We are a small ocean-instrument firm. Research institutes order from us one to six floats at a time, about 60 a year, each with its own sensors and trim. They now ask for an underwater profiling float that drifts, dives and rises by itself, measures the water, photographs particles and reports by satellite.

1. It dives to 2,000 m (200 bar) and returns on its own, rising at about 9 cm/s.
2. It stays at sea for five years on primary batteries, unserviced, with one profile every ten days.
3. It carries bought sensors: a conductivity, temperature and pressure head (stem M20 x 1.5), an oxygen sensor and an antenna (stems 7/16-20 UNF), and an optical cluster 102 mm across, 270 mm high, 2.4 kg.
4. The particle camera looks at a lit sheet of water 170 to 230 mm ahead of it. The centre of the picture lies at least 350 mm from the float's axis.
5. At the surface the antenna's foot stands at least 300 mm above calm water, and the float is steady in swell.
6. It rises within 3 degrees of plumb.
7. Ready for launch it weighs at most 65 kg and fits a crate of 2.6 x 0.7 x 0.5 m inside. One rope lifts it, at twice its weight.
8. With the float closed on deck, the customer can keep it asleep, set the mission and test everything.
9. A failed battery cell must not burst it.
10. Structure, drive and electronics should cost us under 15,000 euros, without sensors and modem.
11. We are a machine shop. Our lathe turns nothing longer than 1 m, and two people assemble each float.

# The design

**What the depth and the five years ask**

At 2,000 m the sea presses with 20 MPa. On a hull of 173 mm that is π × 86.5² × 20 = 470 kN on each end. One profile every ten days makes about 180 profiles, so energy per profile matters as much as strength.

The float moves by changing its volume at constant weight: 1 N of lift for every 100 mL. I estimate that it hovers at 2,000 m with 0.6 L of oil outside the hull and at the surface with 0.9 L. The rest of a 2 L stroke lifts the antenna.

**Four choices that fix the layout**

| Choice | Taken | Rejected | Why it loses |
|---|---|---|---|
| Moving the volume | 6 mm plunger pump, oil, outside bladder | one large piston | 2 L in a 300 mm stroke needs 6,670 mm², or 133 kN |
| Hull metal | aluminium 6061-T6 | titanium grade 2 | its yield is hardly higher, so the same wall adds 13 kg, which needs 21 L more foam; that breaks 65 kg and the price |
| Hull length | tubes of 633 and 739 mm with a ring between | one tube of 1,384 mm | longer than the lathe |
| Camera | on an arm beside the hull | under the foot | on the way up it would see the float's own wake |

**A wall close to its limit**

Battery packs round the motor put the frame's pillars out to a radius of 67 mm. The ring between the tubes passes over them with a bore of 137, and its wall and seals bring the hull's bore to 151 mm. The wall is 10.5 mm, eased to 9.5 near the ends. Hoop stress there is 2 × 20 × 86² / (86² − 76.5²) = 192 MPa, against a yield of about 240. A perfect long tube of 10.5 mm would buckle near 42 MPa (E / 4(1 − ν²) × (t/r)³), so yield governs.

Caps and ring enter the tubes by 37 mm spigots, each with two O-rings squeezed 21%. The end load passes through the shoulders. The worst one is under the damping disc's seat, with 470,000 / π(84.5² − 78.5²) = 153 MPa. Three flush M6 screws hold each joint on deck.

**A pump that needs 1.4 N m**

The plunger is 5.97 mm in diameter, and a 2.5 mm eccentric moves it 5 mm. It displaces 140 mm³ a turn, or 49 mL/min at 350 rpm. The load is 20 × 28 = 560 N, and 560 × 2.5 mm = 1.40 N m, about 1.55 with friction. Only half of each turn delivers, so the rms torque is about 0.8 N m.

The motor gives 95 mN m continuously and 164 at its peak. Through 15:1 at 81% that is 1.15 and 2.0 N m. The plunger's load falls between the shaft's bearings: 240 N on the 6004 and 320 N on the 608.

Check valves hold the oil, so the pump needs no brake. Oil rises through both of them, and gas leaves with it. The return valve is a normally shut solenoid with a 0.8 mm seat. The sea holds it shut with 20 × 0.5 = 10 N; with its spring it asks 14 N, and the coil gives 18 N even at 8.5 V.

Bladder and reservoir are nitrile bellows. The bladder moves 146 mm inside a perforated guard and then lies on a plastic core. The reservoir holds 2.4 L, more than all the bladder's oil.

**Looking at clean water**

The arm leans out 20 degrees, and camera and light tilt 22 degrees. The sheet crosses the camera's axis 202 mm ahead of the front ring and 400 mm from the float's axis. The picture's centre lies about 48 mm outside the camera's own edge.

The camera housing is titanium with a 4 mm wall: 2 × 20 × 28² / (28² − 24²) = 151 MPa. Nylon bushes, a gasket and rubber liners keep camera and light off the aluminium arm and holder. The titanium masts do touch the top cap, which carries two zinc anodes.

**Floating upright**

Camera and light pull to one side. The foam is therefore set off the axis and loses its far corner, so each lower block lifts 30 mm toward the camera's side. The two give 69 N × 30 mm = 2.1 N m. With the weight about 68 mm under the buoyancy, that corrects 3 degrees of lean. The pump's steel manifold faces away from the camera.

Steel plates of 49 g inside give coarse trim. Washers on a foam rod trim the closed float in steps of 25 g, which suits orders with mixed sensors. A 350 mm disc between the two tubes damps heave in swell.

**Pieces, materials and processes at 60 a year**

| Pieces | Material | Process and what it asks |
|---|---|---|
| Tubes, caps, ring | 6061-T6 | turned, ports milled, hard anodised; all seal faces round |
| Pump case, motor flange | 6061-T6 | milled, turned; the case's shaft bores stepped from one side |
| Manifold, shaft | 42CrMo4 | milled, turned; straight drilled galleries |
| Plunger, gland | 100Cr6, phosphor bronze | turned; plunger hardened and ground |
| Shelves, plates, carriers | 5052 sheet | laser-cut, some bent |
| Foam blocks | syntactic foam | milled from slab |
| Saddles, battery decks | acetal | milled |
| Guard, disc | PP | bored pipe; laser-cut sheet |
| Camera and light housings, masts | titanium grade 2 | turned; masts welded |
| Bellows | NBR | moulded outside |

Nothing needs a die, and only the bellows need a mould. Band clamps carry arm and cluster, so the tubes have no welded brackets.

**Bought parts and wiring**

Bought are gearmotor, valves, bearings, fittings, packs, modem, sensors, lens, laser, glass and connectors. One outside cable runs from the bottom cap to the camera, a second from there to the light, and a third from the optical cluster to the top cap. Inside, leads and hoses rise between packs and motor. The hoses end at the reservoir, and the leads go on through notches in the shelves. The top cap's five leads plug into sockets on the top plate, with enough slack to lift the cap before they are unplugged.

**Assembly and service**

The frame is built upward from the bottom cap: pump, decks, reservoir, boards, packs. Air is drawn out and oil let in through a coupling under the reservoir. Then follow lower tube, ring with disc, top plate, upper tube, foam and top cap, and last guard, cluster and arm.

The top plate is wider than the ring's bore, so a battery change means stripping the hull from the top. I accept that for a float that should not be opened for five years.

**Check against the brief**

| Need | Verdict |
|---|---|
| 1. 2,000 m | To be tested. With 0.2 mm out of round, yield is estimated at 255 bar, a margin of only about 1.27. |
| 1. 9 cm/s | To be tested in water. |
| 2. Five years | To be tested. 4 × 60 Ah × 10.8 V / 180 = 14 Wh a profile. Pumping 0.3 L at depth takes 3 A × 10.8 V × 0.1 h = 3 Wh, and sensors left on for the 6.2 h rise would take 2.9 W × 6.2 = 18 Wh, so they must sample in bursts. The 1.1 L pumped at the surface and the modem's calls come on top. Before release an energy budget must set the sensors' on-time and count what the cells lose to cold and age. The hull's three zinc anodes hold 117 Ah against about 70 needed. |
| 3. Sensors | Met: M20 x 1.5 in the cap, 7/16-20 UNF in both mast heads, and a saddle hollowed to 102 mm for the cluster, whose 270 mm stand clear of the foam. |
| 4. Camera | Met: 202 mm, within 170 to 230, and 400 mm, over 350. The inner part of the picture may still catch the camera's wake; if the water trial shows it, camera and light must tilt further. |
| 5. Antenna | To be tested. What stands on the cap displaces about 1.3 L against 1.1 L of spare lift, so water stands just over the cap and the antenna about 370 mm above it. Steadiness in swell also needs a sea trial. |
| 6. Plumb | To be tested; estimated within 1.5 degrees. |
| 7. Mass | To be weighed; about 50 kg dry, 58.3 kg estimated with oil and foam. |
| 7. Crate | Met: 2.30 x 0.53 x 0.37 m, in 2.6 x 0.7 x 0.5. |
| 7. Lift | Met: twice 58.3 kg is 1,144 N; I take 1,200 N, on an eye rated for 230 kg, or 2,256 N. The worst lock screw takes an estimated 1,060 N, or 59 MPa in shear, where even annealed 316 yields at about 120. |
| 8. Closed on deck | To be tested: a magnet on the hull is to hold it asleep, and a Bluetooth link through the antenna to set and test it. |
| 9. Cell failure | Relief valve opens at 0.7 bar; to be tested. |
| 10. Cost | Not costed; a priced parts list has to show under 15,000 euros. Aluminium hull, band clamps and laser-cut frame serve it. |
| 11. Shop | Met: longest turned piece 739 mm, under the lathe's 1 m. Two-person assembly to be tried. |

Two more risks remain. Only its press fit keeps the roller bearing on the crank; its grip must be worked out, or a retaining ring added. There is no drop weight, so a return valve jammed open would sink the float. That stays open until a second shut-off valve or a drop weight is drawn.

design.py (build123d, millimetres) builds the pieces and their assembly, and ends with product, the parts list, where each made piece names the folder of its shop programs. Part 1 of 5:

FILE: design.py
"""Biogeochemical profiling float with a particle camera: pressure hull, buoyancy engine, frame, foam jacket and sensors."""
import math
from collections import namedtuple

from build123d import *


BASE = (Align.CENTER, Align.CENTER, Align.MIN)
HANG = (Align.CENTER, Align.CENTER, Align.MAX)
CUT = Mode.SUBTRACT
UP, DOWN = (0, 0, 1), (0, 0, -1)
PITCH = {2.5: 0.45, 3: 0.5, 4: 0.7, 5: 0.8, 6: 1}
CLEAR = {2.5: 2.9, 3: 3.4, 4: 4.5, 5: 5.5, 6: 6.6}
DRILL_POINT = 0.3  # of the diameter, at 118 degrees
EDGE_BREAK, CORNER_BREAK = 0.3, 0.5  # the milled edges of arm and collar are broken on both sides, and the light holder is tumbled

# ---- Pressure hull
HULL_R, WAIST_R = 86.5, 86  # the wall of 10.5, round within 0.2, begins to yield at 255 bar; a true cylinder would buckle at 490
BORE_R, EASED_R, SEAT_R, MOUTH_R = 75.5, 76.5, 77, 78  # drawn bore, its eased ends, H8 seal seat, relieved mouth
GUARD_H, CAP_RIM = 240, 26
LOWER_TUBE_L, RING_RIM, UPPER_TUBE_L = 633, 12, 739  # one tube is longer than the lathe: two meet at the damping disc
Z_FOOT = GUARD_H + CAP_RIM
Z_RING = Z_FOOT + LOWER_TUBE_L
Z_UPPER = Z_RING + RING_RIM
Z_HEAD = Z_UPPER + UPPER_TUBE_L
Z_TOP = Z_HEAD + CAP_RIM
LOWER_WAIST, UPPER_WAIST = (29, 571), (185, 610)
LOWER_EASE, UPPER_EASE = (110, 110), (110, 50)  # caps and ring hold the ends round, so the wall is thinner there
SPIGOT_L, PILOT_R, PLUG_R = 37, MOUTH_R - 0.1, SEAT_R - 0.08
SEAL_CORD, GROOVE_R, GROOVE_W, GROOVES = 3.53, 74.2, 4.8, (20.5, 28)  # AS568-257 rings, squeezed 21%
LOCK_AZ, LOCK_AT, LOCK_L, LOCK_POCKET_D = (-25, 95, 215), 9, 12, 6.5  # flush set screws keep each tube on its spigot, outside the seals
LOCK_TIP_R = HULL_R - 0.1 - LOCK_L
KEY_AZ, KEY_R, KEY_PIN_D, KEY_PIN_L = 105, 81.7, 3, 8  # a pin in each shoulder brings the tube's screws over their pockets
PRY_AZ, PRY_R, PRY_W, PRY_H = (LOCK_AZ[2] - 180, LOCK_AZ[2]), 78.5, 12, 3  # two levers draw a cap or the upper tube off its seals, and the disc pulls the ring
RING_BORE_R, DISC_SEAT_R = 68.5, 84.5  # the ring bears 165 MPa under its seal grooves
WELL_R, WELL_DEPTH = 57.5, 14  # hollow of the bottom cap
VAULT_R, VAULT_DEPTH = 67, 20  # the top cap is 46 thick and bears 160 MPa at its middle port
UNF, UNF_PITCH, UNF_L = 11.11, 1.27, 11  # 7/16-20 UNF stem of a wet-mate bulkhead connector
OIL_PORT, OIL_STUD_L = 10, 7  # M10 x 1 oil ports
ANODE_D, ANODE_H, ANODE_SCREW_L = 22, 20, 30  # 39 Ah each: three for the hull, which asks 70 in five years, and one each for collar and arm, which ask under 25
TOP_ANODE_AZ, TOP_ANODE_R, FOOT_ANODE_AZ, FOOT_ANODE_R = (-100, -10), 58, 180, 64

# ---- Guard and bladder
GUARD_R, GUARD_WALL, FLOOR_T = 80, 4, 5  # PP pipe of 160, bored true for the bladder's foot
GUARD_BORE_R = GUARD_R - GUARD_WALL
GUARD_SEAT_L, GUARD_SCREW_Z, GUARD_SCREW_AZ = 18, 230, (-38, 52, 142, 232)
VENT_D, VENT_Z, VENT_PITCH, VENT_COUNT = 6, 52, 20.3, 7
VENT_AZ, VENT_ROWS, GUARD_FOOT_R = -82, 4, 3  # every other row lies half a pitch lower
WINDOW_AZ, WINDOW_Z, WINDOW_W, WINDOW_H = -61, 205, 72, 26
TIE_HOLE_AZ, TIE_HOLE_Z = -65, (184, 223)
FLOOR_VENT_D, FLOOR_VENT_R = 20, 50
NECK_R, NECK_L = 50, 28
BEAD_AT, BEAD_H = 4.5, 0.6  # a bead on each neck, over which the cuff is stretched, with the clamp behind it
BLADDER_CLAMP_W, RESERVOIR_CLAMP_W = 9, 7
Z_NECK = GUARD_H - GUARD_SEAT_L - NECK_L
FOOT_T, FOOT_R = 6, GUARD_BORE_R - 0.5
Z_BLADDER = FLOOR_T + FOOT_T
Bellows = namedtuple("Bellows", "neck_r cuff shoulder length crest_r root_r folds wall")
BLADDER = Bellows(NECK_R, 16, 2, Z_NECK - Z_BLADDER, 74, 61, 10, 1.5)
BLADDER_STROKE = 146  # 2.05 L of oil; the bladder's floor then lies on its core and shuts the way out, and 0.15 L stay in the folds
CORE_R, CORE_H = NECK_R - 1.5, BLADDER.length - BLADDER.wall - BLADDER_STROKE
FEED_AZ, FEED_R, FEED_AIM = -85, 64, 6  # elbow connector under the bottom cap

# ---- Damping disc, collar and foam
DISC_R, DISC_T = 175, 6
DISC_PIN_AZ, DISC_PIN_D, DISC_PIN_L = 90, 4, 12  # keeps the disc from turning
DISC_TRIM = [(154, -77), (31, -155), (-4, -104), (-28, -93), (-80, -117), (-172, 31)]
COLLAR_Z, COLLAR_H, COLLAR_R = 1065, 20, 92
COLLAR_SEAT_R, COLLAR_LINER_T = HULL_R - 1, 2  # the liner lies in a groove, which carries the foam when the sea shrinks the hull
COLLAR_BORE_R = COLLAR_SEAT_R + 0.9 * COLLAR_LINER_T
EAR_AZ, EAR_R, EAR_T, EAR_GAP, EAR_SCREW_R = -150, 120, 7, 5, 111
EAR_SPACER_T = 3  # the ears meet it before they can bend for good
ROD_AZ, ROD_R, ROD_L, ROD_TOP, LUG_D = (-90, 30, 150), 110, 690, 1740, 16
Bush = namedtuple("Bush", "bore d length flange_d flange_t")
ROD_BUSH, ROD_WASHER_T = Bush(6.1, 8, 6, 14, 1.5), 1.6  # two in each lug keep the stainless rods off the aluminium
COLLAR_ANODE_AZ, COLLAR_ANODE_R, ANODE_LUG_D = 120, 105, 24  # the liner cuts the collar off from the hull's anodes, so it has its own
BALLAST_D, BALLAST_COUNT = 40, 4  # washers on the rear rod trim the closed float in steps of 25 g
FOAM_X, FOAM_Y, FOAM_BEVEL, FOAM_BORE_R = 230, 305, 20, 87.5
FOAM_AT = (5, -5)  # its middle lies off the hull's axis, so that it lifts on the camera's side
FOAM_Z, FOAM_H, FOAM_COUNT, CROWN_H = 1105, 140, 2, 130
Z_CROWN = FOAM_Z + FOAM_COUNT * FOAM_H
Z_FOAM_TOP = Z_CROWN + CROWN_H
CROWN_CUT_AZ, CROWN_CUT_AT, ROD_HOLE_D = -133, 96, 12
FOAM_CUT_AZ, FOAM_CUT_AT = 120, 113  # the corner behind the hull is left off, which balances the camera

# ---- Optical cluster and what stands on the top cap
CLUSTER_AZ, CLUSTER_AT, CLUSTER_Z, CLUSTER_R, CLUSTER_H = -140, 150, 1508, 51, 168
CLUSTER_BAND_Z, CLUSTER_SEAT_R = (1550, 1662), HULL_R + 1  # bands and saddle bear on neoprene liners
SADDLE_W, SADDLE_Z, SADDLE_H, SADDLE_REACH = 70, Z_FOAM_TOP + 6, 151, (80, 110)  # it stands clear of the foam
SADDLE_PIN_Z, SADDLE_PIN_D, SADDLE_PIN_L, LINER_GAP = CLUSTER_BAND_Z[1], 4, 12, 8  # a pin in the top cap, between the liner's ends, keeps the cluster from sliding or turning
PORT_R, OPTODE_AZ, ANTENNA_AZ, PLUG_AZ, CLUSTER_PORT_AZ = 56, -152, 28, -48, 150
RELIEF_AZ = 68  # the relief valve lets out the gas of a failed cell
EYE_AZ, EYE_R = 110, 60  # the rope for launch and recovery rises clear of the sensors, and the float hangs 6 degrees off plumb
EYE_THREAD, EYE_PITCH, EYE_STEM_L, EYE_BORE, EYE_D, EYE_COLLAR_H = 10, 1.5, 17, 25, 45, 8  # eye bolt to DIN 580, for 230 kg
STEM_D, STEM_PITCH, STEM_L, PORT_SEAL = 14, 1.5, 20, (20.4, 1.5)  # M14 x 1.5 with a 15 x 2 face seal
STEM_COLLAR_D, STEM_COLLAR_H = 15, 1.4  # the sea presses the seal inward against this collar
CTD_STEM_D, CTD_STEM_L, CTD_R, CTD_H = 20, 22, 34, 335
MAST_D, MAST_WALL = 15, 3  # so that soft titanium bears a hand's 100 N
MAST_SOCKET, FOOT_D, FOOT_AF, LEAD_WAY_D = 15, 26, 24, 8
OPTODE_FOOT_H, OPTODE_MAST_L, ANTENNA_FOOT_H, ANTENNA_MAST_L = 30, 230, 110, 295
MAST_HEAD_H = 20  # welded on each mast, with a sealed port for its sensor
PLUG_H, PLUG_AF, PLUG_HEX_H = 42, 22, 10

# ---- Particle camera: x runs outward in the arm's plane
ARM_AZ, ARM_X, ARM_Z, ARM_LEAN, ARM_W, ARM_T = -20, 212, 750, 20, 22, 20
ARM_SCREWS, ARM_HOLES = (-27, 33), (-107, -95, 14, 100)  # along the arm
ARM_ANODE_AT = 150  # on the far face; it protects arm and light holder
OPTICS_TILT, CAMERA_AT, LIGHT_AT = 22, (324, 845), (171, 523)
BLOCK_T, BLOCK_HEEL, BLOCK_TOE = 36, (-24, 76), (-47, 58)  # heights at the hull and along the arm
BAND_W, BAND_T, LINER_W, LINER_T = 12, 0.6, 16, 1
LINER_R, SQUEEZE = WAIST_R + LINER_T, 0.1 * LINER_T  # a band squeezes its liner by a tenth
BAND_SPRING_L = 14  # disc springs on the screw of each band round the hull give 3 at 800 N; at 2000 m the arm's bands lose 1.1 and the cluster's 1.7
BLOCK_BAND_Z, BAND_SLOT_X, BAND_SLOT = (746, 811), 98, (8, 19)
PAD_AZ, PAD_R, PAD_AT, PAD_W, PAD_Z, PAD_H = -170, 40, 56, 48, 738, 82
TIE_Z, TIE_AZ, TIE_W = (376, 599, 733), (-62, -62, 120), 7
CABLE_D = 9
ARM_TIE_AT, TIED_CABLES, PAIR_TIE_AT, PAIR_TIE_LEAN = 125, ((-31, -20), (-40, -23)), (226, -24, 985), -18
CAMERA_R, CAMERA_BORE_R, CAMERA_L = 28, 22, 285
CAMERA_ROOM_R = 24  # between its ends the housing is bored out to a wall of 4
FRONT_R, FRONT_L, APERTURE_R, LIP_T, FRONT_THREAD = 30, 30, 21, 8, 55
WINDOW_R, WINDOW_T, SHIM_T = 26, 12, 0.5
HOUSING_AT, REAR_FLANGE, REAR_THREAD, REAR_SPIGOT = LIP_T + SHIM_T + WINDOW_T, 14, 48, 22
REAR_AT = CAMERA_L - REAR_FLANGE
HOUSING_L = REAR_AT - HOUSING_AT
REAR_PORT_R, REAR_PORT_AZ = 15, (90, 210, 330)
HOOK_AZ, HOOK_AT, HOOK_D, HOOK_DEPTH = (100, 280), 6, 4, 3  # holes for a hook spanner
CRADLE, CRADLE_T, CAMERA_BAND_AT, CAMERA_BAND_W = (31, 112), 7, (36.5, 103), 9
CAMERA_LINER_W, CRADLE_R = 11, CAMERA_R + LINER_T - SQUEEZE  # the liners keep the bands tight and the titanium off the aluminium
PEG_AT, PEG_D, PEG_L, PEG_POCKET = 58, 6, 8, 1.5  # a peg in the cradle keeps the camera from sliding or turning
LIGHT_R, LIGHT_CAP_T, GLASS_R, GLASS_BORE_R, GLASS_L = 38, 8, 31, 24, 63
LIGHT_FLANGE_AT, LIGHT_FLANGE_T, LIGHT_BODY_R, LIGHT_BODY_L = LIGHT_CAP_T + GLASS_L + 2 * SHIM_T, 6, 29, 34
POST_R, POST_PILOT_R, POST_L, LIGHT_NECK_L = 22, 17.5, 73, 10  # the core stands dry inside the glass
LIGHT_SPIGOT_L, LIGHT_GROOVE, BACK_UP_W = 11, (3.5, 8.3), 1.4
CORE_SCREW_AZ, CORE_SCREW_L = (100, 260), 6  # the core fits one way only, with the laser toward the camera's axis
CAP_STUD_D, CAP_STUD_L, CAP_STUD_RELIEF = 6, 10.5, 2  # the cap has no hole through it: its own stud screws into the core
CAP_DISH_D, CAP_DISH_DEPTH, CAP_KEY_AF, CAP_KEY_DEPTH = 11, 1, 5, 5  # a blind socket for a hexagon key lies in the dish
LASER_D, LASER_X, LASER_L, OPTIC_T, SHEET_AT = 12, 4, 14, 3, 39  # the laser lies across the core
CAPSULE_D, CAPSULE_L, CAPSULE_X = 12, 12, -9  # the light's desiccant, behind the laser
GASKET_AT, GASKET_T, HOLDER_BUSH, HOLDER_WASHER_T = LIGHT_FLANGE_AT + LIGHT_FLANGE_T, 1, Bush(3.1, 4.4, 6, 7, 1), 0.5  # gasket and bushes keep the titanium off the aluminium
HOLDER_AT, HOLDER_T, HOLDER_BORE_R, HOLDER_SCREW_R, HOLDER_SCREW_AZ = GASKET_AT + GASKET_T, 8, LIGHT_BODY_R + 1, 34, (70, 180, 290)
FOOT_SCREW_X, FOOT_SCREW_Y, LUG_X = 44, 5, 52
SHEET_T, CHASSIS_W, CHASSIS_Y, CHASSIS_L = 1.5, 26, -16, 174
TONGUE_W, TONGUE_TOP, TONGUE_SCREWS = 16, 8, (-6, 3)
CHASSIS_AT = REAR_AT - REAR_SPIGOT - CHASSIS_L
IMAGER_SCREWS, PROCESSOR_POSTS, SUPERVISOR_POSTS = (6, 18), (36, 74), (86, 154)
HULL_SACHET, CAMERA_SACHET = (60, 10, 34), (16, 4, 50)  # silica gel

# ---- Frame
PILLAR_R, PILLAR_AZ, PILLAR_AF, STUD_L, SOCKET_L = 63, (45, 135, 225, 315), 8, 16, 14
FOOT_PILLAR_L = 30  # lets a spanner reach the pressure line's nut under the engine plate
PUMP_PILLAR_L, BATTERY_PILLAR_L, HOSE_PILLAR_L, RESERVOIR_PILLAR_L, BOARD_PILLAR_L = 140, 340, 80, 435, 230
PLATE_T, DECK_T, DECK_R, SHELF_R, ENGINE_PLATE_R = 4, 8, BORE_R - 0.8, RING_BORE_R - 0.5, BORE_R - 1.5
Z_PLATE = Z_FOOT + SPIGOT_L + FOOT_PILLAR_L
Z_DECK_1 = Z_PLATE + PLATE_T + PUMP_PILLAR_L
Z_DECK_2 = Z_DECK_1 + DECK_T + BATTERY_PILLAR_L
Z_SHELF_1 = Z_DECK_2 + DECK_T + HOSE_PILLAR_L
Z_SHELF_2 = Z_SHELF_1 + PLATE_T + RESERVOIR_PILLAR_L
Z_CARRIER = Z_SHELF_2 + PLATE_T
Z_TOP_PLATE = Z_CARRIER + BOARD_PILLAR_L
PACK_AZ, PACK_R, CELL_D, CELL_PITCH, PACK_POCKET = (0, 90, 180, 270), 44, 35, 34, 4  # each pack slides in between two pillars
PACK_L, Z_PACK = BATTERY_PILLAR_L + 2 * PACK_POCKET - 2, Z_DECK_1 + DECK_T - PACK_POCKET
STRAP_Z = (Z_PACK + 60, Z_PACK + PACK_L - 60)
MOTOR_HOLE_D, LEAD_SLOT_W, RISER_AT, RISER_D = 46, 14, 20, 10  # hoses and leads rise in the corners between packs and motor
NOTCH_W, NOTCH_CORNER, SHELF_NOTCH_R, HARNESS_R = 34, 4.5, 58, 62
FINGER_D, FINGER_X, GROMMET_D = 24, 52, 12
HEAD_SOCKETS, COAX_SOCKETS = {"optode": (20, 25), "ctd": (0, 25), "cluster": (-20, 25)}, {"modem": (-25, -34), "radio": (25, -34)}  # the top cap's leads plug into the top plate from above
Coupling = namedtuple("Coupling", "d pitch")
M8_PLUG, SMA_PLUG = Coupling(8, 1), Coupling(6.35, 0.706)  # IEC 61076-2-104; 1/4-36 UNS
REED_Y, REED_SIZE, REED_SCREW_X, REED_SCREW_Y = -65, (23, 14, 6), 7, 3  # above the foam, 20 from a magnet on the hull
SHELF_SCREW_X, SHELF_SCREW_Y = 30, 14
EYELET_Y, EYELET_D = 26, 18  # the fill coupling passes the lower shelf here, and the level sensor looks through the upper
RESERVOIR = Bellows(42, 13, 4, 100, 57.5, 43.5, 16, 1.5)
HEAD_T, FOLLOWER_T = 14, 10
RESERVOIR_STROKE = RESERVOIR_PILLAR_L - HEAD_T - RESERVOIR.length - FOLLOWER_T - 2.2  # 2.4 L, more than all the bladder holds; up to four screw heads under the next shelf
RESERVOIR_FILL = 264  # 2.05 L: the bladder lies on its core
Z_HEAD_TOP = Z_SHELF_1 + PLATE_T + HEAD_T
CARRIER_W, CARRIER_T, CARRIER_FLANGE, POST_H = 110, 2, 24, 8
BOARD_T = 1.6
Board = namedtuple("Board", "w h holes plugs")
NAVIGATION = Board(100, 130, [(x, y) for x in (-45, 45) for y in (-60, 60)] + [(6, -57)],
                   {"pack 1": (-35, -57), "pack 2": (-25, -57), "pack 3": (-15, -57), "pack 4": (-5, -57), "motor": (18, -57), "valve": (33, -57), "link": (31, 57), "reed": (0, 57), "modem": (-29, 57),
                    "level": (-40, 24), "radio": (22, 20)})
SCIENCE = Board(100, 110, [(x, y) for x in (-45, 45) for y in (-50, 50)],
                {"optode": (-27, 47), "ctd": (0, 47), "cluster": (27, 47), "link": (-30, -47), "camera": (30, -47)})
SUPERVISOR = Board(32, 78, [(0, -34), (0, 34)], {"host": (-7, 26), "light": (8, 26), "processor": (0, -26), "strobe": (11, -26)})
DRIVER = Board(32, 32, [(-11.5, 0), (11.5, 0)], {"in": (0, 9.5), "laser": (0, -10)})
NAVIGATION_Z, SCIENCE_Z, MODEM_Z, MODEM_SCREW_X = 80, 140, 172, 25
SPACER_H = 4
TRIM_X, TRIM_W, TRIM_L, TRIM_T, TRIM_COUNT, TRIM_SCREW_Y, TRIM_SCREW_L = -49, 34, 64, 3, 2, 18, 20

# ---- Buoyancy engine: z = 0 on the plunger's axis
CASE_HALF, CASE_BACK, CASE_FACE, CASE_H = 30, -30, 34, 27
CASE_SCREW, ENGINE_AZ = 23, 90  # the heavy manifold lies away from the camera
Z_PUMP = Z_PLATE + PLATE_T + CASE_H
THROW, PLUNGER_D, PLUNGER_L, TAPPET_D, TAPPET_T = 2.5, 6, 31.5, 14, 3
Bearing = namedtuple("Bearing", "bore outside width ring z")
MAIN, ROLLER, TAIL = Bearing(20, 42, 12, 27, 8), Bearing(15, 32, 9, 20.4, -4.5), Bearing(8, 22, 7, 12.5, -14)
TAPPET_X = ROLLER.outside / 2 - THROW
FLANGE_R, FLANGE_T, PILOT_D, GEAR_FACE = 38, 8, 48, 52
PILOT_RELIEF = 0.2  # the flange seats on the case's top alone; its pilot stops short of the floor and keeps the main bearing in
GEAR_PILOT, GEAR_PCD, GEAR_SHAFT, GEAR_SHAFT_L, KEY_W, KEY_Z = 28, 35, 12, 29.5, 4, (29, 43)  # face of a 42 mm planetary gearhead
HUB_TOP, HUB_BORE_Z = 44, 21
GEARHEAD_L, MOTOR_L = 55.5, 71
GLAND_D, GLAND_T, SPRING_D, SPRING_WIRE, SPRING_FREE, SPRING_COILS = 20, 6, 12, 1.2, 18.5, 4
GLAND_NOSE_D, GLAND_NOSE_L, ROD_SEAL_D, ROD_SEAL_W = 9.2, 7.5, 8.9, 2.4  # the nose guides the plunger inside its spring; groove of a spring-energised rod seal
ROD_SEAL_LEAD_IN, GLAND_SPIGOT_L = 0.4, 1  # a 30 degree cone from 9.7 closes the seal's lip of 9.2, and the gland's spigot pushes the heel past it
SPRING_L = CASE_FACE - GLAND_T / 2 - TAPPET_X - TAPPET_T
BLOCK_X, BLOCK_Y, BLOCK_H, PORT_X, VALVE_Y, FILTER_Y = 62, (-28, 35), 26, 50, 23, -20  # the manifold
BLOCK_SCREW_Y, BLOCK_SCREW_Z, GALLERY_Z, GALLERY_D = 10.5, 21, 15.5, 3.3
CHECK_Z, CHECK_L, CHECK_LIFT, VALVE_LIFT = 5, 7.5, 1, 1.5
VALVE_SEAT_D = 0.8  # passes 2 mL/s at the surface and 70 at 2000 m, where the sea holds the needle shut with 10 N
LINE_D, LINE_BEND, LINE_DEPTH, FITTING_H, LONG_FITTING_H = 4, 10, 10, 19, 60
HOSE_D, HOSE_BORE, FILTER_H, BARB_L = 8, 5, 18, 13
RETURN_RISE, RETURN_DIP, RETURN_X, BARB_HOLE_D = (44, -12), 39, 24, 20  # the return hose dips under the engine plate, rises beside the pump and has its own port in the reservoir


# ---- Helpers
def polar(az, r, z=0):
    return Vector(r * math.cos(math.radians(az)), r * math.sin(math.radians(az)), z)


def facing(at, way):
    return Plane(at, z_dir=way).location


def radial(az, r, z):
    """A place whose z axis points away from the hull."""
    return Rot(0, 0, az) * Pos(r, 0, z) * Rot(0, 90, 0)


def half_section(points):
    """The face within points (radius, height), to be revolved about z."""
    with BuildSketch(Plane.XZ) as section:
        Polygon(*points, align=None)
    return section.sketch


def turned(points):
    with BuildPart() as piece:
        revolve(half_section(points), Axis.Z)
    return piece.part


def ring(inner_r, outer_r, height, z=0):
    return turned([(inner_r, z), (outer_r, z), (outer_r, z + height), (inner_r, z + height)])


def rod(d, length):
    return turned([(0, 0), (d / 2, 0), (d / 2, length), (0, length)])


def hexagon(across_flats, z, height):
    with BuildPart() as prism:
        with BuildSketch(Plane.XY.offset(z)):
            RegularPolygon(across_flats / 2, 6, major_radius=False)
        extrude(amount=height)
    return prism.part


# A hole: its mouth, its way in, and how it ends ("point", "flat" or "through"); ream is the depth reamed to size, tap a thread.
Bore = namedtuple("Bore", "at along d depth end ream tap pitch tap_depth", defaults=("point", 0, 0, 0, 0))


def through(at, along, d, depth):
    return Bore(Vector(at), Vector(along), d, depth, "through")


def blind(at, along, d, depth, end="point", ream=0):
    return Bore(Vector(at), Vector(along), d, depth, end, ream)


def tapped(at, along, size, length, pitch=None, depth=None, end="point"):
    pitch = pitch or PITCH[size]
    depth = length if end == "through" else depth or round(length + 3 * pitch, 1)
    return Bore(Vector(at), Vector(along), round((size - pitch) * 20) / 20, depth, end, 0, size, pitch, length)


def drill(holes):
    """Cuts a table of holes into the part that is being built."""
    for hole in holes:
        with Locations(facing(hole.at, hole.along)):
            Cylinder(hole.d / 2, hole.depth, align=BASE, mode=CUT)
            if hole.tap:
                Cylinder(hole.tap / 2, hole.tap_depth, align=BASE, mode=CUT)
            if hole.end == "point":
                with Locations((0, 0, hole.depth)):
                    Cone(hole.d / 2, 0, DRILL_POINT * hole.d, align=BASE, mode=CUT)


def anode_tap(at, along):
    return tapped(at, along, 5, ANODE_SCREW_L - ANODE_H + 2)


def female(holes):
    return [{"male": False, "d": h.tap, "pitch": h.pitch, "from": h.at, "to": h.at + h.along * h.tap_depth} for h in holes if h.tap]


def thread(male, d, pitch, z0, z1):
    return {"male": male, "d": d, "pitch": pitch, "from": [0, 0, z0], "to": [0, 0, z1]}


def belt(circles, grow):
    """The face within a strap drawn tight round circles (x, y, radius), listed anticlockwise."""
    normals = []
    for (x0, y0, r0), (x1, y1, r1) in zip(circles, circles[1:] + circles[:1]):
        normals.append(math.degrees(math.atan2(y1 - y0, x1 - x0) - math.acos((r0 - r1) / math.hypot(x1 - x0, y1 - y0))))
    arcs = []
    for (x, y, r), start, end in zip(circles, normals[-1:] + normals[:-1], normals):
        arcs.append([Vector(x, y) + polar(start + (end - start) % 360 * part, r + grow) for part in (0, 0.5, 1)])
    with BuildSketch() as inside:
        with BuildLine():
            for arc, following in zip(arcs, arcs[1:] + arcs[:1]):
                ThreePointArc(*arc)
                Line(arc[2], following[0])
        make_face()
    return inside.sketch


# ---- Pressure hull
def spigot(shoulder, way):
    """Pilot, two seal grooves and lead-in, from the shoulder outward."""
    steps = [(PILOT_R, 0), (PILOT_R, 13.5), (PLUG_R, 15.5)]
    for at in GROOVES:
        steps += [(PLUG_R, at), (GROOVE_R, at), (GROOVE_R, at + GROOVE_W), (PLUG_R, at + GROOVE_W)]
    steps += [(PLUG_R, SPIGOT_L - 2), (PLUG_R - 0.7, SPIGOT_L)]
    return [(r, shoulder + way * depth) for r, depth in steps]


def mouth(end, way, ease):
    """A tube's end from its face inward: the mouth lets the seals pass the screw holes, and 15 degree ramps lead to their seat."""
    steps = [(MOUTH_R + 0.5, 0), (MOUTH_R, 1.5), (MOUTH_R, 15), (SEAT_R, 18.7), (SEAT_R, 40), (EASED_R, 42), (EASED_R, ease - 4), (BORE_R, ease)]
    return [(r, end + way * depth) for r, depth in steps]


def spigot_holes(shoulder, way):
    """Pockets for the lock screws, and the seat of the key pin."""
    pockets = [blind(polar(az, PILOT_R, shoulder + way * LOCK_AT), -polar(az, 1), LOCK_POCKET_D, PILOT_R - LOCK_TIP_R, "flat") for az in LOCK_AZ]
    return pockets + [blind(polar(KEY_AZ, KEY_R, shoulder), (0, 0, -way), KEY_PIN_D - 0.02, KEY_PIN_L / 2 + 0.7, ream=KEY_PIN_L / 2 + 0.1)]


def pry_notches(shoulder):
    """Two notches in a shoulder, open to the outside."""
    with BuildSketch(Plane.XY.offset(shoulder)) as notches:
        with Locations([Rot(0, 0, az) * Pos(PRY_R, 0) for az in PRY_AZ]):
            RectangleRounded(PRY_W + 4, PRY_W, 4.2, align=(Align.MIN, Align.CENTER))
    return notches.sketch


def tube_profile(length, waist, ease):
    low, high = waist
    outside = [(HULL_R - 0.3, 0), (HULL_R, 0.3), (HULL_R, low), (WAIST_R, low + 1), (WAIST_R, high - 1), (HULL_R, high), (HULL_R, length - 0.3), (HULL_R - 0.3, length)]
    return outside + mouth(length, -1, ease[1]) + mouth(0, 1, ease[0])[::-1]


def tube_holes(length):
    keyed = [blind(polar(KEY_AZ, KEY_R, end), inward, KEY_PIN_D + 0.3, KEY_PIN_L / 2 + 1) for end, inward in ((0, UP), (length, DOWN))]
    return keyed + [tapped(polar(az, HULL_R, z), -polar(az, 1), 6, HULL_R - MOUTH_R + 0.5, end="through") for z in (LOCK_AT, length - LOCK_AT) for az in LOCK_AZ]


def hull_tube(length, waist, ease, seat=None):
    with BuildPart() as tube:
        revolve(half_section(tube_profile(length, waist, ease)), Axis.Z)
        if seat:
            add(ring(COLLAR_SEAT_R, HULL_R + 1, seat[1] - seat[0], seat[0]), mode=CUT)
        drill(tube_holes(length))
    return tube.part


def make_lower_tube():
    return hull_tube(LOWER_TUBE_L, LOWER_WAIST, LOWER_EASE)


COLLAR_SEAT = (COLLAR_Z - Z_UPPER - 0.2, COLLAR_Z - Z_UPPER + COLLAR_H + 0.2)


def make_upper_tube():
    return hull_tube(UPPER_TUBE_L, UPPER_WAIST, UPPER_EASE, COLLAR_SEAT)


RING_PROFILE = [(RING_BORE_R, 2 - SPIGOT_L), (RING_BORE_R + 1, -SPIGOT_L), *spigot(0, -1)[::-1],
                (DISC_SEAT_R, 0), (DISC_SEAT_R, DISC_T + 0.2), (HULL_R, DISC_T + 0.2), (HULL_R, RING_RIM - 0.3), (HULL_R - 0.3, RING_RIM),
                *spigot(RING_RIM, 1), (RING_BORE_R + 1, RING_RIM + SPIGOT_L), (RING_BORE_R, RING_RIM + SPIGOT_L - 2)]
RING_POCKETS = spigot_holes(0, -1) + spigot_holes(RING_RIM, 1)
DISC_PIN = blind(polar(DISC_PIN_AZ, DISC_SEAT_R, DISC_T / 2), -polar(DISC_PIN_AZ, 1), DISC_PIN_D - 0.02, DISC_PIN_L / 2 + 1.5, ream=DISC_PIN_L / 2 + 0.5)


def make_hull_ring():
    with BuildPart() as piece:
        revolve(half_section(RING_PROFILE), Axis.Z)
        extrude(pry_notches(RING_RIM), -PRY_H, mode=CUT)
        drill(RING_POCKETS + [DISC_PIN])
    return piece.part


def neck(r, end, way):
    """A neck for a bellows' cuff, from its end on: lead-in and bead."""
    steps = [(r - 1, 0), (r + BEAD_H, BEAD_AT - 1), (r + BEAD_H, BEAD_AT), (r, BEAD_AT)]
    return [(x, end + way * depth) for x, depth in steps]


CAP_UNDERSIDE = -CAP_RIM - GUARD_SEAT_L
NECK_END, NECK_FLOOR, NECK_BORE_R = CAP_UNDERSIDE - NECK_L, CAP_UNDERSIDE - 2, NECK_R - 7
CORE_PITCH, CORE_THREAD_L = 2, 14
NECK_THREAD = thread(False, 2 * NECK_BORE_R, CORE_PITCH, NECK_END, NECK_END + CORE_THREAD_L)
NECK_BORE = [(NECK_BORE_R, 0), (NECK_BORE_R, CORE_THREAD_L), (NECK_BORE_R + 0.2, CORE_THREAD_L), (NECK_BORE_R + 0.2, CORE_THREAD_L + 5), (NECK_BORE_R - 1, CORE_THREAD_L + 5)]
BOTTOM_CAP_PROFILE = [(0, NECK_FLOOR), (NECK_BORE_R - 1, NECK_FLOOR), *[(r, NECK_END + depth) for r, depth in NECK_BORE[::-1]], *neck(NECK_R, NECK_END, 1), (NECK_R, CAP_UNDERSIDE),
                      (GUARD_BORE_R - 0.8, CAP_UNDERSIDE), (GUARD_BORE_R - 0.2, CAP_UNDERSIDE + 1), (GUARD_BORE_R - 0.2, -CAP_RIM),
                      (HULL_R - 0.5, -CAP_RIM), (HULL_R, 0.5 - CAP_RIM), (HULL_R, -0.3), (HULL_R - 0.3, 0),
                      *spigot(0, 1), (WELL_R + 0.5, SPIGOT_L), (WELL_R, SPIGOT_L - 0.5), (WELL_R, -WELL_DEPTH), (0, -WELL_DEPTH)]
BOTTOM_CAP_INNER = [*[tapped(polar(az, PILLAR_R, SPIGOT_L), DOWN, 5, STUD_L + 2) for az in PILLAR_AZ],
                    tapped((0, 0, -WELL_DEPTH), DOWN, OIL_PORT, OIL_STUD_L + 1.5, pitch=1),
                    through((0, 0, -WELL_DEPTH), DOWN, 4, -WELL_DEPTH - NECK_FLOOR)]
BOTTOM_CAP_OUTER = [tapped(polar(FEED_AZ, FEED_R, CAP_UNDERSIDE), UP, UNF, UNF_L + 2, pitch=UNF_PITCH),
                    through(polar(FEED_AZ, FEED_R, CAP_UNDERSIDE), UP, 8, SPIGOT_L - CAP_UNDERSIDE),
                    anode_tap(polar(FOOT_ANODE_AZ, FOOT_ANODE_R, CAP_UNDERSIDE), UP)]
BOTTOM_CAP_RADIAL = spigot_holes(0, 1) + [tapped(polar(az, GUARD_BORE_R - 0.2, GUARD_SCREW_Z - Z_FOOT), -polar(az, 1), 5, 10) for az in GUARD_SCREW_AZ]


def make_bottom_cap():
    with BuildPart() as cap:
        revolve(half_section(BOTTOM_CAP_PROFILE), Axis.Z)
        extrude(pry_notches(0), -PRY_H, mode=CUT)
        drill(BOTTOM_CAP_INNER + BOTTOM_CAP_OUTER + BOTTOM_CAP_RADIAL)
    return cap.part


TOP_CAP_PROFILE = [(0, -VAULT_DEPTH), (VAULT_R, -VAULT_DEPTH), (VAULT_R, 1 - SPIGOT_L), (VAULT_R + 1, -SPIGOT_L), *spigot(0, -1)[::-1],
                   (HULL_R - 0.3, 0), (HULL_R, 0.3), (HULL_R, CAP_RIM - 2), (HULL_R - 2, CAP_RIM), (0, CAP_RIM)]
STEM_PORTS = [polar(az, PORT_R, CAP_RIM) for az in (OPTODE_AZ, ANTENNA_AZ, PLUG_AZ)]
CLUSTER_PORT, RELIEF_PORT = (polar(az, PORT_R, CAP_RIM) for az in (CLUSTER_PORT_AZ, RELIEF_AZ))
TOP_ANODES = [polar(az, TOP_ANODE_R, CAP_RIM) for az in TOP_ANODE_AZ]
TOP_CAP_SEATS = [blind(at, DOWN, *PORT_SEAL, "flat") for at in STEM_PORTS]
TOP_CAP_PORTS = [tapped((0, 0, CAP_RIM), DOWN, CTD_STEM_D, CTD_STEM_L + 2.5, pitch=STEM_PITCH, depth=CTD_STEM_L + 5),
                 *[tapped(at, DOWN, STEM_D, STEM_L + 2.5, pitch=STEM_PITCH) for at in STEM_PORTS],
                 *[tapped(at, DOWN, UNF, UNF_L + 2, pitch=UNF_PITCH) for at in (CLUSTER_PORT, RELIEF_PORT)],
                 *[anode_tap(at, DOWN) for at in TOP_ANODES], tapped(polar(EYE_AZ, EYE_R, CAP_RIM), DOWN, EYE_THREAD, EYE_STEM_L + 2.5, pitch=EYE_PITCH),
                 *[through(at, DOWN, LEAD_WAY_D, CAP_RIM + VAULT_DEPTH) for at in [(0, 0, CAP_RIM), *STEM_PORTS, CLUSTER_PORT, RELIEF_PORT]]]
SADDLE_PIN = blind(polar(CLUSTER_AZ, HULL_R, SADDLE_PIN_Z - Z_HEAD), -polar(CLUSTER_AZ, 1), SADDLE_PIN_D - 0.02, SADDLE_PIN_L / 2 + 1.5, ream=SADDLE_PIN_L / 2 + 0.5)
TOP_CAP_POCKETS = spigot_holes(0, -1) + [SADDLE_PIN]


def make_top_cap():
    with BuildPart() as cap:
        revolve(half_section(TOP_CAP_PROFILE), Axis.Z)
        extrude(pry_notches(0), PRY_H, mode=CUT)
        drill(TOP_CAP_SEATS + TOP_CAP_PORTS + TOP_CAP_POCKETS)
    return cap.part


def stud(d, pitch, length, relief):
    """A threaded stem under a shoulder at z = 0, from its tip upward, with its relief groove."""
    root = d / 2 - 0.75 * pitch
    return [(root, -length), (d / 2, 0.75 * pitch - length), (d / 2, -relief), (root, -relief), (root, 0)]


STEM_RELIEF = 3
STEM_THREAD = thread(True, STEM_D, STEM_PITCH, -STEM_L, -STEM_RELIEF - STEM_COLLAR_H)
STEM_PROFILE = [(0, -STEM_L), *[(r, z - STEM_COLLAR_H) for r, z in stud(STEM_D, STEM_PITCH, STEM_L - STEM_COLLAR_H, STEM_RELIEF)],
                (STEM_COLLAR_D / 2, -STEM_COLLAR_H), (STEM_COLLAR_D / 2, 0), (FOOT_D / 2 - 0.5, 0), (FOOT_D / 2, 0.5)]
PLUG_PROFILE = [*STEM_PROFILE, (FOOT_D / 2, PLUG_H - 2), (FOOT_D / 2 - 2, PLUG_H), (0, PLUG_H)]
VENT_WAY_Z = -STEM_COLLAR_H - STEM_RELIEF / 2
PLUG_VENT = [blind((0, 0, -STEM_L), UP, 4, STEM_L + VENT_WAY_Z + 1), through((STEM_D / 2, 0, VENT_WAY_Z), (-1, 0, 0), 2, STEM_D / 2)]
FLATS_H = 10


def spanner_flats():
    """Cuts two flats at the foot of the part that is being built."""
    with Locations([(0, side * (FOOT_AF + FOOT_D) / 2, 0) for side in (-1, 1)]):
        Box(FOOT_D, FOOT_D, FLATS_H, align=BASE, mode=CUT)


def make_vacuum_plug():
    """Two turns out, its cross hole opens the hull to the vacuum bell, whose socket then screws it home from above"""
    with BuildPart() as plug:
        revolve(half_section(PLUG_PROFILE), Axis.Z)
        with BuildSketch(Plane.XY.offset(PLUG_H)):
            Circle(FOOT_D)
            RegularPolygon(PLUG_AF / 2, 6, major_radius=False, mode=CUT)
        extrude(amount=-PLUG_HEX_H, mode=CUT)
        drill(PLUG_VENT)
    return plug.part


def mast_foot_profile(height):
    return [*STEM_PROFILE, (FOOT_D / 2, height - 14), (MAST_D / 2 + 2, height), (0, height)]


def mast_foot_holes(height):
    return [blind((0, 0, height), DOWN, MAST_D + 0.1, MAST_SOCKET, "flat"), blind((0, 0, height), DOWN, MAST_D - MAST_WALL, height - FLATS_H),
            through((0, 0, height), DOWN, LEAD_WAY_D, height + STEM_L)]


def mast_foot(height):
    with BuildPart() as foot:
        revolve(half_section(mast_foot_profile(height)), Axis.Z)
        drill(mast_foot_holes(height))
        spanner_flats()
    return foot.part


def make_optode_foot():
    return mast_foot(OPTODE_FOOT_H)


def make_antenna_foot():
    return mast_foot(ANTENNA_FOOT_H)


def mast(length):
    with BuildPart() as tube:
        with BuildSketch():
            Circle(MAST_D / 2)
            Circle(MAST_D / 2 - MAST_WALL, mode=CUT)
        extrude(amount=length)
    return tube.part


def make_optode_mast():
    return mast(OPTODE_MAST_L)


def make_antenna_mast():
    return mast(ANTENNA_MAST_L)


MAST_HEAD_PROFILE = [(0, -MAST_SOCKET), (MAST_D / 2 + 2, -MAST_SOCKET), (FOOT_D / 2, 0), (FOOT_D / 2, MAST_HEAD_H - 0.5), (FOOT_D / 2 - 0.5, MAST_HEAD_H), (0, MAST_HEAD_H)]
MAST_HEAD_HOLES = [blind((0, 0, -MAST_SOCKET), UP, MAST_D + 0.1, MAST_SOCKET, "flat"), through((0, 0, MAST_HEAD_H), DOWN, LEAD_WAY_D, MAST_HEAD_H),
                   tapped((0, 0, MAST_HEAD_H), DOWN, UNF, UNF_L + 1, pitch=UNF_PITCH)]


def make_mast_head():
    """The mast's end lies at z = 0."""
    with BuildPart() as head:
        revolve(half_section(MAST_HEAD_PROFILE), Axis.Z)
        drill(MAST_HEAD_HOLES)
    return head.part


# ---- Guard, bladder and reservoir
def guard_hole(az, z, d):
    return through(polar(az, GUARD_R, z), -polar(az, 1), d, GUARD_WALL + 1)


GUARD_HOLES = [*[guard_hole(VENT_AZ + 360 * row / VENT_ROWS, VENT_Z + (k - row % 2 / 2) * VENT_PITCH, VENT_D) for row in range(VENT_ROWS) for k in range(VENT_COUNT)],
               *[guard_hole(az, GUARD_SCREW_Z, CLEAR[5]) for az in GUARD_SCREW_AZ], *[guard_hole(TIE_HOLE_AZ, z, 2.5) for z in TIE_HOLE_Z]]


GUARD_PROFILE = [(GUARD_BORE_R, 0), (GUARD_R, 0), (GUARD_R, GUARD_H), (GUARD_BORE_R, GUARD_H)]


def make_guard():
    with BuildPart() as guard:
        revolve(half_section(GUARD_PROFILE), Axis.Z)
        fillet(guard.edges().group_by(Axis.Z)[0].sort_by(SortBy.RADIUS)[-1], GUARD_FOOT_R)
        with BuildSketch(Plane(radial(WINDOW_AZ, GUARD_R, WINDOW_Z))):
            SlotOverall(WINDOW_W, WINDOW_H, rotation=90)
        extrude(amount=-GUARD_R / 4, mode=CUT)
        drill(GUARD_HOLES)
    return guard.part


def make_guard_floor():
    with BuildPart() as floor:
        with BuildSketch():
            Circle(GUARD_BORE_R - 0.1)
            Circle(FLOOR_VENT_D / 2, mode=CUT)
            with PolarLocations(FLOOR_VENT_R, 6):
                Circle(FLOOR_VENT_D / 2, mode=CUT)
        extrude(amount=FLOOR_T)
    return floor.part


def bellows_profile(b):
    """The outer and the inner face of a bellows' wall, each from the cuff's edge to the axis; the neck ends at z = 0."""
    shoulder, land = b.shoulder, 0.5
    pitch = (b.length - shoulder - 2 * b.wall - land) / (b.folds - 1)
    outer = [(b.neck_r + b.wall, -b.cuff), (b.neck_r + b.wall, shoulder)]
    inner = [(b.neck_r, -b.cuff), (b.neck_r, shoulder + b.wall)]
    wide, narrow = b.wall + land / 2, land / 2
    for k in range(b.folds):
        crest = shoulder + wide + k * pitch
        outer += [(b.crest_r - b.wall, crest - wide), (b.crest_r, crest - narrow), (b.crest_r, crest + narrow), (b.crest_r - b.wall, crest + wide)]
        inner += [(b.crest_r - b.wall, crest - narrow), (b.crest_r - b.wall, crest + narrow)]
        if k < b.folds - 1:
            root = crest + pitch / 2
            outer += [(b.root_r, root - narrow), (b.root_r, root + narrow)]
            inner += [(b.root_r, root - wide), (b.root_r - b.wall, root - narrow), (b.root_r - b.wall, root + narrow), (b.root_r, root + wide)]
    return outer + [(0, b.length)], inner + [(0, b.length - b.wall)]


def bellows(b):
    outer, inner = bellows_profile(b)
    with BuildPart() as piece:
        revolve(half_section(outer + inner[::-1]), Axis.Z)
    return piece.part


def make_bladder():
    return bellows(BLADDER)


def make_reservoir():
    return bellows(RESERVOIR)


CORE_REACH, CORE_RELIEF = NECK_FLOOR - NECK_END - 0.2, 4
CORE_STUD = stud(2 * NECK_BORE_R, CORE_PITCH, CORE_THREAD_L + 3, CORE_RELIEF)
BLADDER_CORE_PROFILE = [(0, -CORE_REACH), (CORE_STUD[0][0], -CORE_REACH), *CORE_STUD, (CORE_R, 0), (CORE_R, CORE_H - 3), (CORE_R - 1.5, CORE_H - 0.8), (CORE_R - 4, CORE_H), (0, CORE_H)]
BLADDER_CORE_THREAD = thread(True, 2 * NECK_BORE_R, CORE_PITCH, -CORE_THREAD_L - 3, -CORE_RELIEF)
BLADDER_CORE_HOLES = [blind((0, 0, -CORE_REACH), UP, 6, CORE_REACH + CORE_H - 6), through((0, 0, CORE_H), DOWN, 1.2, 6)]  # the rubber bridges the small hole at 200 bar


def make_bladder_core():
    with BuildPart() as core:
        revolve(half_section(BLADDER_CORE_PROFILE), Axis.Z)
        drill(BLADDER_CORE_HOLES)
    return core.part


def make_bladder_foot():
    with BuildPart() as foot:
        with BuildSketch():
            Circle(FOOT_R)
            Circle(FLOOR_VENT_R - FLOOR_VENT_D, mode=CUT)
        extrude(amount=FOOT_T)
    return foot.part


def make_follower():
    with BuildPart() as follower:
        with BuildSketch():
            Circle(RESERVOIR.crest_r)
            with PolarLocations(RESERVOIR.crest_r, 4, start_angle=PILLAR_AZ[0]):
                RectangleRounded(18, 20, 3)
            fillet([v for v in vertices() if abs(math.hypot(v.X, v.Y) - RESERVOIR.crest_r) < 0.01 and min(abs(v.X), abs(v.Y)) > 1], 4)
            with PolarLocations(PILLAR_R + 5, 4, start_angle=PILLAR_AZ[0]):
                SlotCenterToCenter(10, 9.5, mode=CUT)
        extrude(amount=FOLLOWER_T)
    return follower.part


SHELF_SCREWS = [Vector(x * SHELF_SCREW_X, y * SHELF_SCREW_Y) for y in (-1, 1) for x in (-1, 1)]
HEAD_R, HEAD_RIM = RESERVOIR.neck_r + BEAD_H, HEAD_T - RESERVOIR.cuff
HEAD_PROFILE = [(0, 0), (HEAD_R - 0.3, 0), (HEAD_R, 0.3), (HEAD_R, HEAD_RIM), (RESERVOIR.neck_r, HEAD_RIM), *neck(RESERVOIR.neck_r, HEAD_T, -1)[::-1], (0, HEAD_T)]
HEAD_PORTS = [Vector(), Vector(RETURN_X, 0), Vector(0, EYELET_Y)]  # suction, return and filling
HEAD_HOLES = [*[tapped(at, UP, OIL_PORT, HEAD_T, pitch=1, end="through") for at in HEAD_PORTS], *[tapped(at, UP, 4, 7.5) for at in SHELF_SCREWS]]


def make_reservoir_head():
    with BuildPart() as head:
        revolve(half_section(HEAD_PROFILE), Axis.Z)
        drill(HEAD_HOLES)
    return head.part


# ---- Damping disc, collar, foam and saddles
def make_damping_disc():
    with BuildPart() as disc:
        with BuildSketch():
            Circle(DISC_R)
            Polygon(*DISC_TRIM[::-1], (2 * DISC_R, DISC_TRIM[0][1]), (2 * DISC_R, -2 * DISC_R), (-2 * DISC_R, -2 * DISC_R), (-2 * DISC_R, DISC_TRIM[-1][1]), align=None, mode=CUT)
            fillet([v for v in vertices() if math.hypot(v.X, v.Y) < 110], 6)
            Circle(DISC_SEAT_R + 0.2, mode=CUT)
            with Locations(Rot(0, 0, DISC_PIN_AZ) * Pos(DISC_SEAT_R, 0)):
                SlotOverall(DISC_PIN_L + DISC_PIN_D + 1, DISC_PIN_D + 0.4, mode=CUT)
        extrude(amount=DISC_T)
    return disc.part


EAR_FACE = EAR_GAP / 2 + EAR_T
EAR_MIDDLE, EAR_WAY = polar(EAR_AZ, EAR_SCREW_R, COLLAR_H / 2), polar(EAR_AZ - 90, 1)
EAR_HOLES = [through(EAR_MIDDLE - EAR_WAY * EAR_FACE, EAR_WAY, CLEAR[5], EAR_T), tapped(EAR_MIDDLE + EAR_WAY * EAR_FACE, -EAR_WAY, 5, EAR_T, end="through")]

ROD_HOLES = [through(polar(az, ROD_R, COLLAR_H), DOWN, ROD_BUSH.d + 0.2, COLLAR_H) for az in ROD_AZ]
COLLAR_ANODE = anode_tap(polar(COLLAR_ANODE_AZ, COLLAR_ANODE_R), UP)


def collar_outline():
    with BuildSketch() as outline:
        Circle(COLLAR_R)
        with Locations([Rot(0, 0, az) * Pos(ROD_R - LUG_D, 0) for az in ROD_AZ]):
            SlotCenterToCenter(2 * LUG_D, LUG_D)
        with Locations(Rot(0, 0, COLLAR_ANODE_AZ) * Pos(COLLAR_ANODE_R - ANODE_LUG_D / 2, 0)):
            SlotCenterToCenter(ANODE_LUG_D, ANODE_LUG_D)
        with Locations(Rot(0, 0, EAR_AZ) * Pos(EAR_R - 20, 0)):
            RectangleRounded(40, 2 * EAR_FACE, 2)
        fillet([v for v in outline.vertices() if abs(math.hypot(v.X, v.Y) - COLLAR_R) < 0.01 and abs(v.Y) > 1], 6)
    return outline.sketch


def make_collar():
    with BuildPart() as collar:
        extrude(collar_outline(), COLLAR_H)
        with BuildSketch():
            Circle(COLLAR_BORE_R)
            with Locations(Rot(0, 0, EAR_AZ) * Pos(EAR_R, 0)):
                Rectangle(EAR_R, EAR_GAP)
        extrude(amount=COLLAR_H, mode=CUT)
        drill(ROD_HOLES + EAR_HOLES + [COLLAR_ANODE])
    return collar.part


def rod_holes(height):
    return [through(polar(az, ROD_R, height), DOWN, ROD_HOLE_D, height) for az in ROD_AZ]


def foam_slab():
    with BuildSketch() as slab:
        with Locations(FOAM_AT):
            Rectangle(FOAM_X, FOAM_Y)
        chamfer(slab.vertices(), FOAM_BEVEL)
    return slab.sketch


def foam_outline():
    with BuildSketch() as outline:
        add(foam_slab())
        with Locations(Rot(0, 0, FOAM_CUT_AZ) * Pos(FOAM_CUT_AT, 0)):
            Rectangle(FOAM_X, 2 * FOAM_Y, align=(Align.MIN, Align.CENTER), mode=CUT)
        Circle(FOAM_BORE_R, mode=CUT)
    return outline.sketch


def make_foam_block():
    with BuildPart() as block:
        extrude(foam_outline(), FOAM_H)
        drill(rod_holes(FOAM_H))
    return block.part


def make_foam_crown():
    with BuildPart() as crown:
        extrude(foam_outline(), CROWN_H)
        with BuildSketch():  # room for the optical cluster
            with Locations(Rot(0, 0, CROWN_CUT_AZ) * Pos(CROWN_CUT_AT, 0)):
                Rectangle(FOAM_X, 2 * FOAM_Y, align=(Align.MIN, Align.CENTER))
        extrude(amount=CROWN_H, mode=CUT)
        drill(rod_holes(CROWN_H))
    return crown.part


SADDLE_SCREW_Z, SADDLE_SCREW_X = (72, 112), CLUSTER_SEAT_R + 4
SADDLE_HOLES = [*[blind((CLUSTER_SEAT_R - 1, 0, z), (1, 0, 0), 8, SADDLE_SCREW_X - CLUSTER_SEAT_R + 1, "flat") for z in SADDLE_SCREW_Z],
                *[through((SADDLE_SCREW_X, 0, z), (1, 0, 0), CLEAR[4], CLUSTER_AT - CLUSTER_R - SADDLE_SCREW_X + 0.5) for z in SADDLE_SCREW_Z],
                blind((HULL_R, 0, SADDLE_PIN_Z - SADDLE_Z), (1, 0, 0), SADDLE_PIN_D + 0.2, SADDLE_PIN_L / 2 + 1, "flat")]


def make_sensor_saddle():
    near, far = SADDLE_REACH
    with BuildPart() as saddle:
        with BuildSketch():
            with Locations((near, 0)):
                Rectangle(far - near, SADDLE_W, align=(Align.MIN, Align.CENTER))
            Circle(CLUSTER_SEAT_R, mode=CUT)
            with Locations((CLUSTER_AT, 0)):
                Circle(CLUSTER_R, mode=CUT)
        extrude(amount=SADDLE_H)
        drill(SADDLE_HOLES)
    return saddle.part


def make_back_pad():
    with BuildPart() as pad:
        with BuildSketch():
            with Locations((PAD_AT, 0)):
                Circle(PAD_R)
            Rectangle(2 * (PAD_AT + PAD_R + 1), PAD_W, mode=Mode.INTERSECT)
            Circle(LINER_R, mode=CUT)
        extrude(amount=PAD_H)
    return pad.part


ARM_PLANE = Rot(0, 0, ARM_AZ)
ARM_ON_BLOCK = Pos(ARM_X, 0, 0) * Rot(0, ARM_LEAN, 0)
ARM = ARM_PLANE * Pos(0, 0, ARM_Z) * ARM_ON_BLOCK
CAMERA = ARM_PLANE * Pos(CAMERA_AT[0], 0, CAMERA_AT[1]) * Rot(0, -OPTICS_TILT, 0)
LIGHT = ARM_PLANE * Pos(LIGHT_AT[0], 0, LIGHT_AT[1]) * Rot(0, -OPTICS_TILT, 0)


def spot(place, x, y, z):
    return (place * Pos(x, y, z)).position


def way(place, x, y, z):
    return spot(place, x, y, z) - place.position


BLOCK_HOLES = [tapped(spot(ARM_ON_BLOCK, -ARM_W / 2, 0, z), way(ARM_ON_BLOCK, -1, 0, 0), 6, 20) for z in ARM_SCREWS]


def make_arm_saddle():
    heel = math.floor(math.sqrt(LINER_R ** 2 - BLOCK_T ** 2 / 4))
    toe = [spot(ARM_ON_BLOCK, -ARM_W / 2, 0, z) for z in BLOCK_TOE]
    with BuildPart() as block:
        with BuildSketch(Plane.XZ):
            Polygon((heel, BLOCK_HEEL[0]), *[(p.X, p.Z) for p in toe], (heel, BLOCK_HEEL[1]), align=None)
            with Locations([(BAND_SLOT_X + BAND_SLOT[0] / 2, z - ARM_Z) for z in BLOCK_BAND_Z]):
                RectangleRounded(*BAND_SLOT, 3.2, mode=CUT)
        extrude(amount=BLOCK_T / 2, both=True)
        Cylinder(LINER_R, 4 * BLOCK_HEEL[1], mode=CUT)
        drill(BLOCK_HOLES)
    return block.part


# ---- Camera arm, camera and light
CAMERA_ON_ARM, LIGHT_ON_ARM = ARM.inverse() * CAMERA, ARM.inverse() * LIGHT
ARM_FOOT_AT, ARM_FOOT_H = HOLDER_AT + HOLDER_T, 22
ARM_SIDE_HOLES = [through((0, -ARM_T / 2, z), (0, 1, 0), 5, ARM_T) for z in ARM_HOLES]
ARM_FRONT_HOLES = [through((ARM_W / 2, 0, z), (-1, 0, 0), CLEAR[6], ARM_W) for z in ARM_SCREWS]
ARM_FOOT_HOLES = [tapped(spot(LIGHT_ON_ARM, FOOT_SCREW_X, side * FOOT_SCREW_Y, ARM_FOOT_AT), way(LIGHT_ON_ARM, 0, 0, 1), 4, 10) for side in (-1, 1)]
ARM_ANODE = anode_tap((0, ARM_T / 2, ARM_ANODE_AT), (0, -1, 0))
PEG_TOP = CAMERA_R - PEG_POCKET + 0.1
PEG_SEAT = blind(spot(CAMERA_ON_ARM, -CAMERA_R, 0, PEG_AT), way(CAMERA_ON_ARM, -1, 0, 0), PEG_D - 0.1, PEG_TOP + PEG_L - CAMERA_R, "flat")


def patch(place, x0, x1, z0, z1):
    """The corners of a rectangle in the camera's or the light's frame, in the arm's side view."""
    return [(p.X, p.Z) for p in (spot(place, x, 0, z) for x, z in ((x0, z0), (x1, z0), (x1, z1), (x0, z1)))]


def arm_outline():
    seat, far = 2 - CRADLE_R, 2 * CAMERA_L
    with BuildSketch(Plane.XZ) as side:
        Rectangle(ARM_W, far)
        Polygon(*patch(CAMERA_ON_ARM, seat, far, -CRADLE[0], far), align=None, mode=CUT)
        Polygon(*patch(LIGHT_ON_ARM, -far, LIGHT_BODY_R + 1, -far, far), align=None, mode=CUT)
        Polygon(*patch(LIGHT_ON_ARM, 0, LUG_X, -far, ARM_FOOT_AT), align=None, mode=CUT)
        Polygon(*patch(CAMERA_ON_ARM, -CAMERA_R - CRADLE_T, seat, *CRADLE), align=None)
        Polygon(*patch(LIGHT_ON_ARM, LIGHT_BODY_R + 1, LUG_X, ARM_FOOT_AT, ARM_FOOT_AT + ARM_FOOT_H), align=None)
        fillet([v for v in side.vertices() if abs(abs(v.X) - ARM_W / 2) > 0.01], CORNER_BREAK)
        along_edges = [v for v in side.vertices() if abs(abs(v.X) - ARM_W / 2) < 0.01]
        fillet([v for v in along_edges if v.X > 0 or v.Y > 0], 3.2)
    return side.sketch


def make_arm():
    with BuildPart() as arm:
        extrude(arm_outline(), ARM_T / 2, both=True)
        drill(ARM_SIDE_HOLES)
        chamfer(arm.faces().filter_by(Plane.XZ).edges(), EDGE_BREAK)
        with Locations(CAMERA_ON_ARM):
            Cylinder(CRADLE_R, CAMERA_L, align=BASE, mode=CUT)
        drill(ARM_FRONT_HOLES + ARM_FOOT_HOLES + [PEG_SEAT, ARM_ANODE])
    return arm.part


HOLDER_HOLES = [*[through(polar(az, HOLDER_SCREW_R, HOLDER_T), DOWN, HOLDER_BUSH.d + 0.2, HOLDER_T) for az in HOLDER_SCREW_AZ],
                *[through((FOOT_SCREW_X, side * FOOT_SCREW_Y, HOLDER_T), DOWN, CLEAR[4], HOLDER_T) for side in (-1, 1)]]


def make_light_holder():
    with BuildPart() as holder:
        with BuildSketch():
            Circle(LIGHT_R)
            RectangleRounded(LUG_X, ARM_T, 3, align=(Align.MIN, Align.CENTER))
            fillet([v for v in vertices() if abs(math.hypot(v.X, v.Y) - LIGHT_R) < 0.01 and v.X > 0], 5)
            Circle(HOLDER_BORE_R, mode=CUT)
        extrude(amount=HOLDER_T)
        drill(HOLDER_HOLES)
    return holder.part


def make_holder_gasket():
    with BuildPart() as gasket:
        with BuildSketch():
            Circle(LIGHT_R)
            Circle(LIGHT_BODY_R + 0.2, mode=CUT)
            with Locations([polar(az, HOLDER_SCREW_R) for az in HOLDER_SCREW_AZ]):
                Circle(CLEAR[3] / 2, mode=CUT)
        extrude(amount=GASKET_T)
    return gasket.part


NOSE_R, NOSE_L, FRONT_THREAD_END, REAR_THREAD_L, REAR_SEAT_L = 24.2, 1.5, 8.5, 8, 24
ROOM = (46, HOUSING_L - REAR_SEAT_L - 7)
HOUSING_PROFILE = [(CAMERA_BORE_R, 0), (NOSE_R, 0), (NOSE_R, NOSE_L), (FRONT_THREAD / 2 - 0.7, NOSE_L), (FRONT_THREAD / 2, NOSE_L + 0.7), (FRONT_THREAD / 2, FRONT_THREAD_END),
                   (FRONT_THREAD / 2 - 0.8, FRONT_THREAD_END), (FRONT_THREAD / 2 - 0.8, FRONT_THREAD_END + 2), (CAMERA_R, FRONT_THREAD_END + 2),
                   (CAMERA_R, HOUSING_L - 0.3), (CAMERA_R - 0.3, HOUSING_L), (REAR_THREAD / 2, HOUSING_L), (REAR_THREAD / 2, HOUSING_L - REAR_THREAD_L),
                   (REAR_THREAD / 2 + 0.2, HOUSING_L - REAR_THREAD_L), (REAR_THREAD / 2 + 0.2, HOUSING_L - REAR_THREAD_L - 3), (CAMERA_BORE_R + 1, HOUSING_L - REAR_THREAD_L - 3),
                   (CAMERA_BORE_R + 0.25, HOUSING_L - REAR_THREAD_L - 5), (CAMERA_BORE_R + 0.25, HOUSING_L - REAR_SEAT_L), (CAMERA_BORE_R, HOUSING_L - REAR_SEAT_L - 1),
                   (CAMERA_BORE_R, ROOM[1]), (CAMERA_ROOM_R, ROOM[1]), (CAMERA_ROOM_R, ROOM[0]), (CAMERA_BORE_R, ROOM[0])]
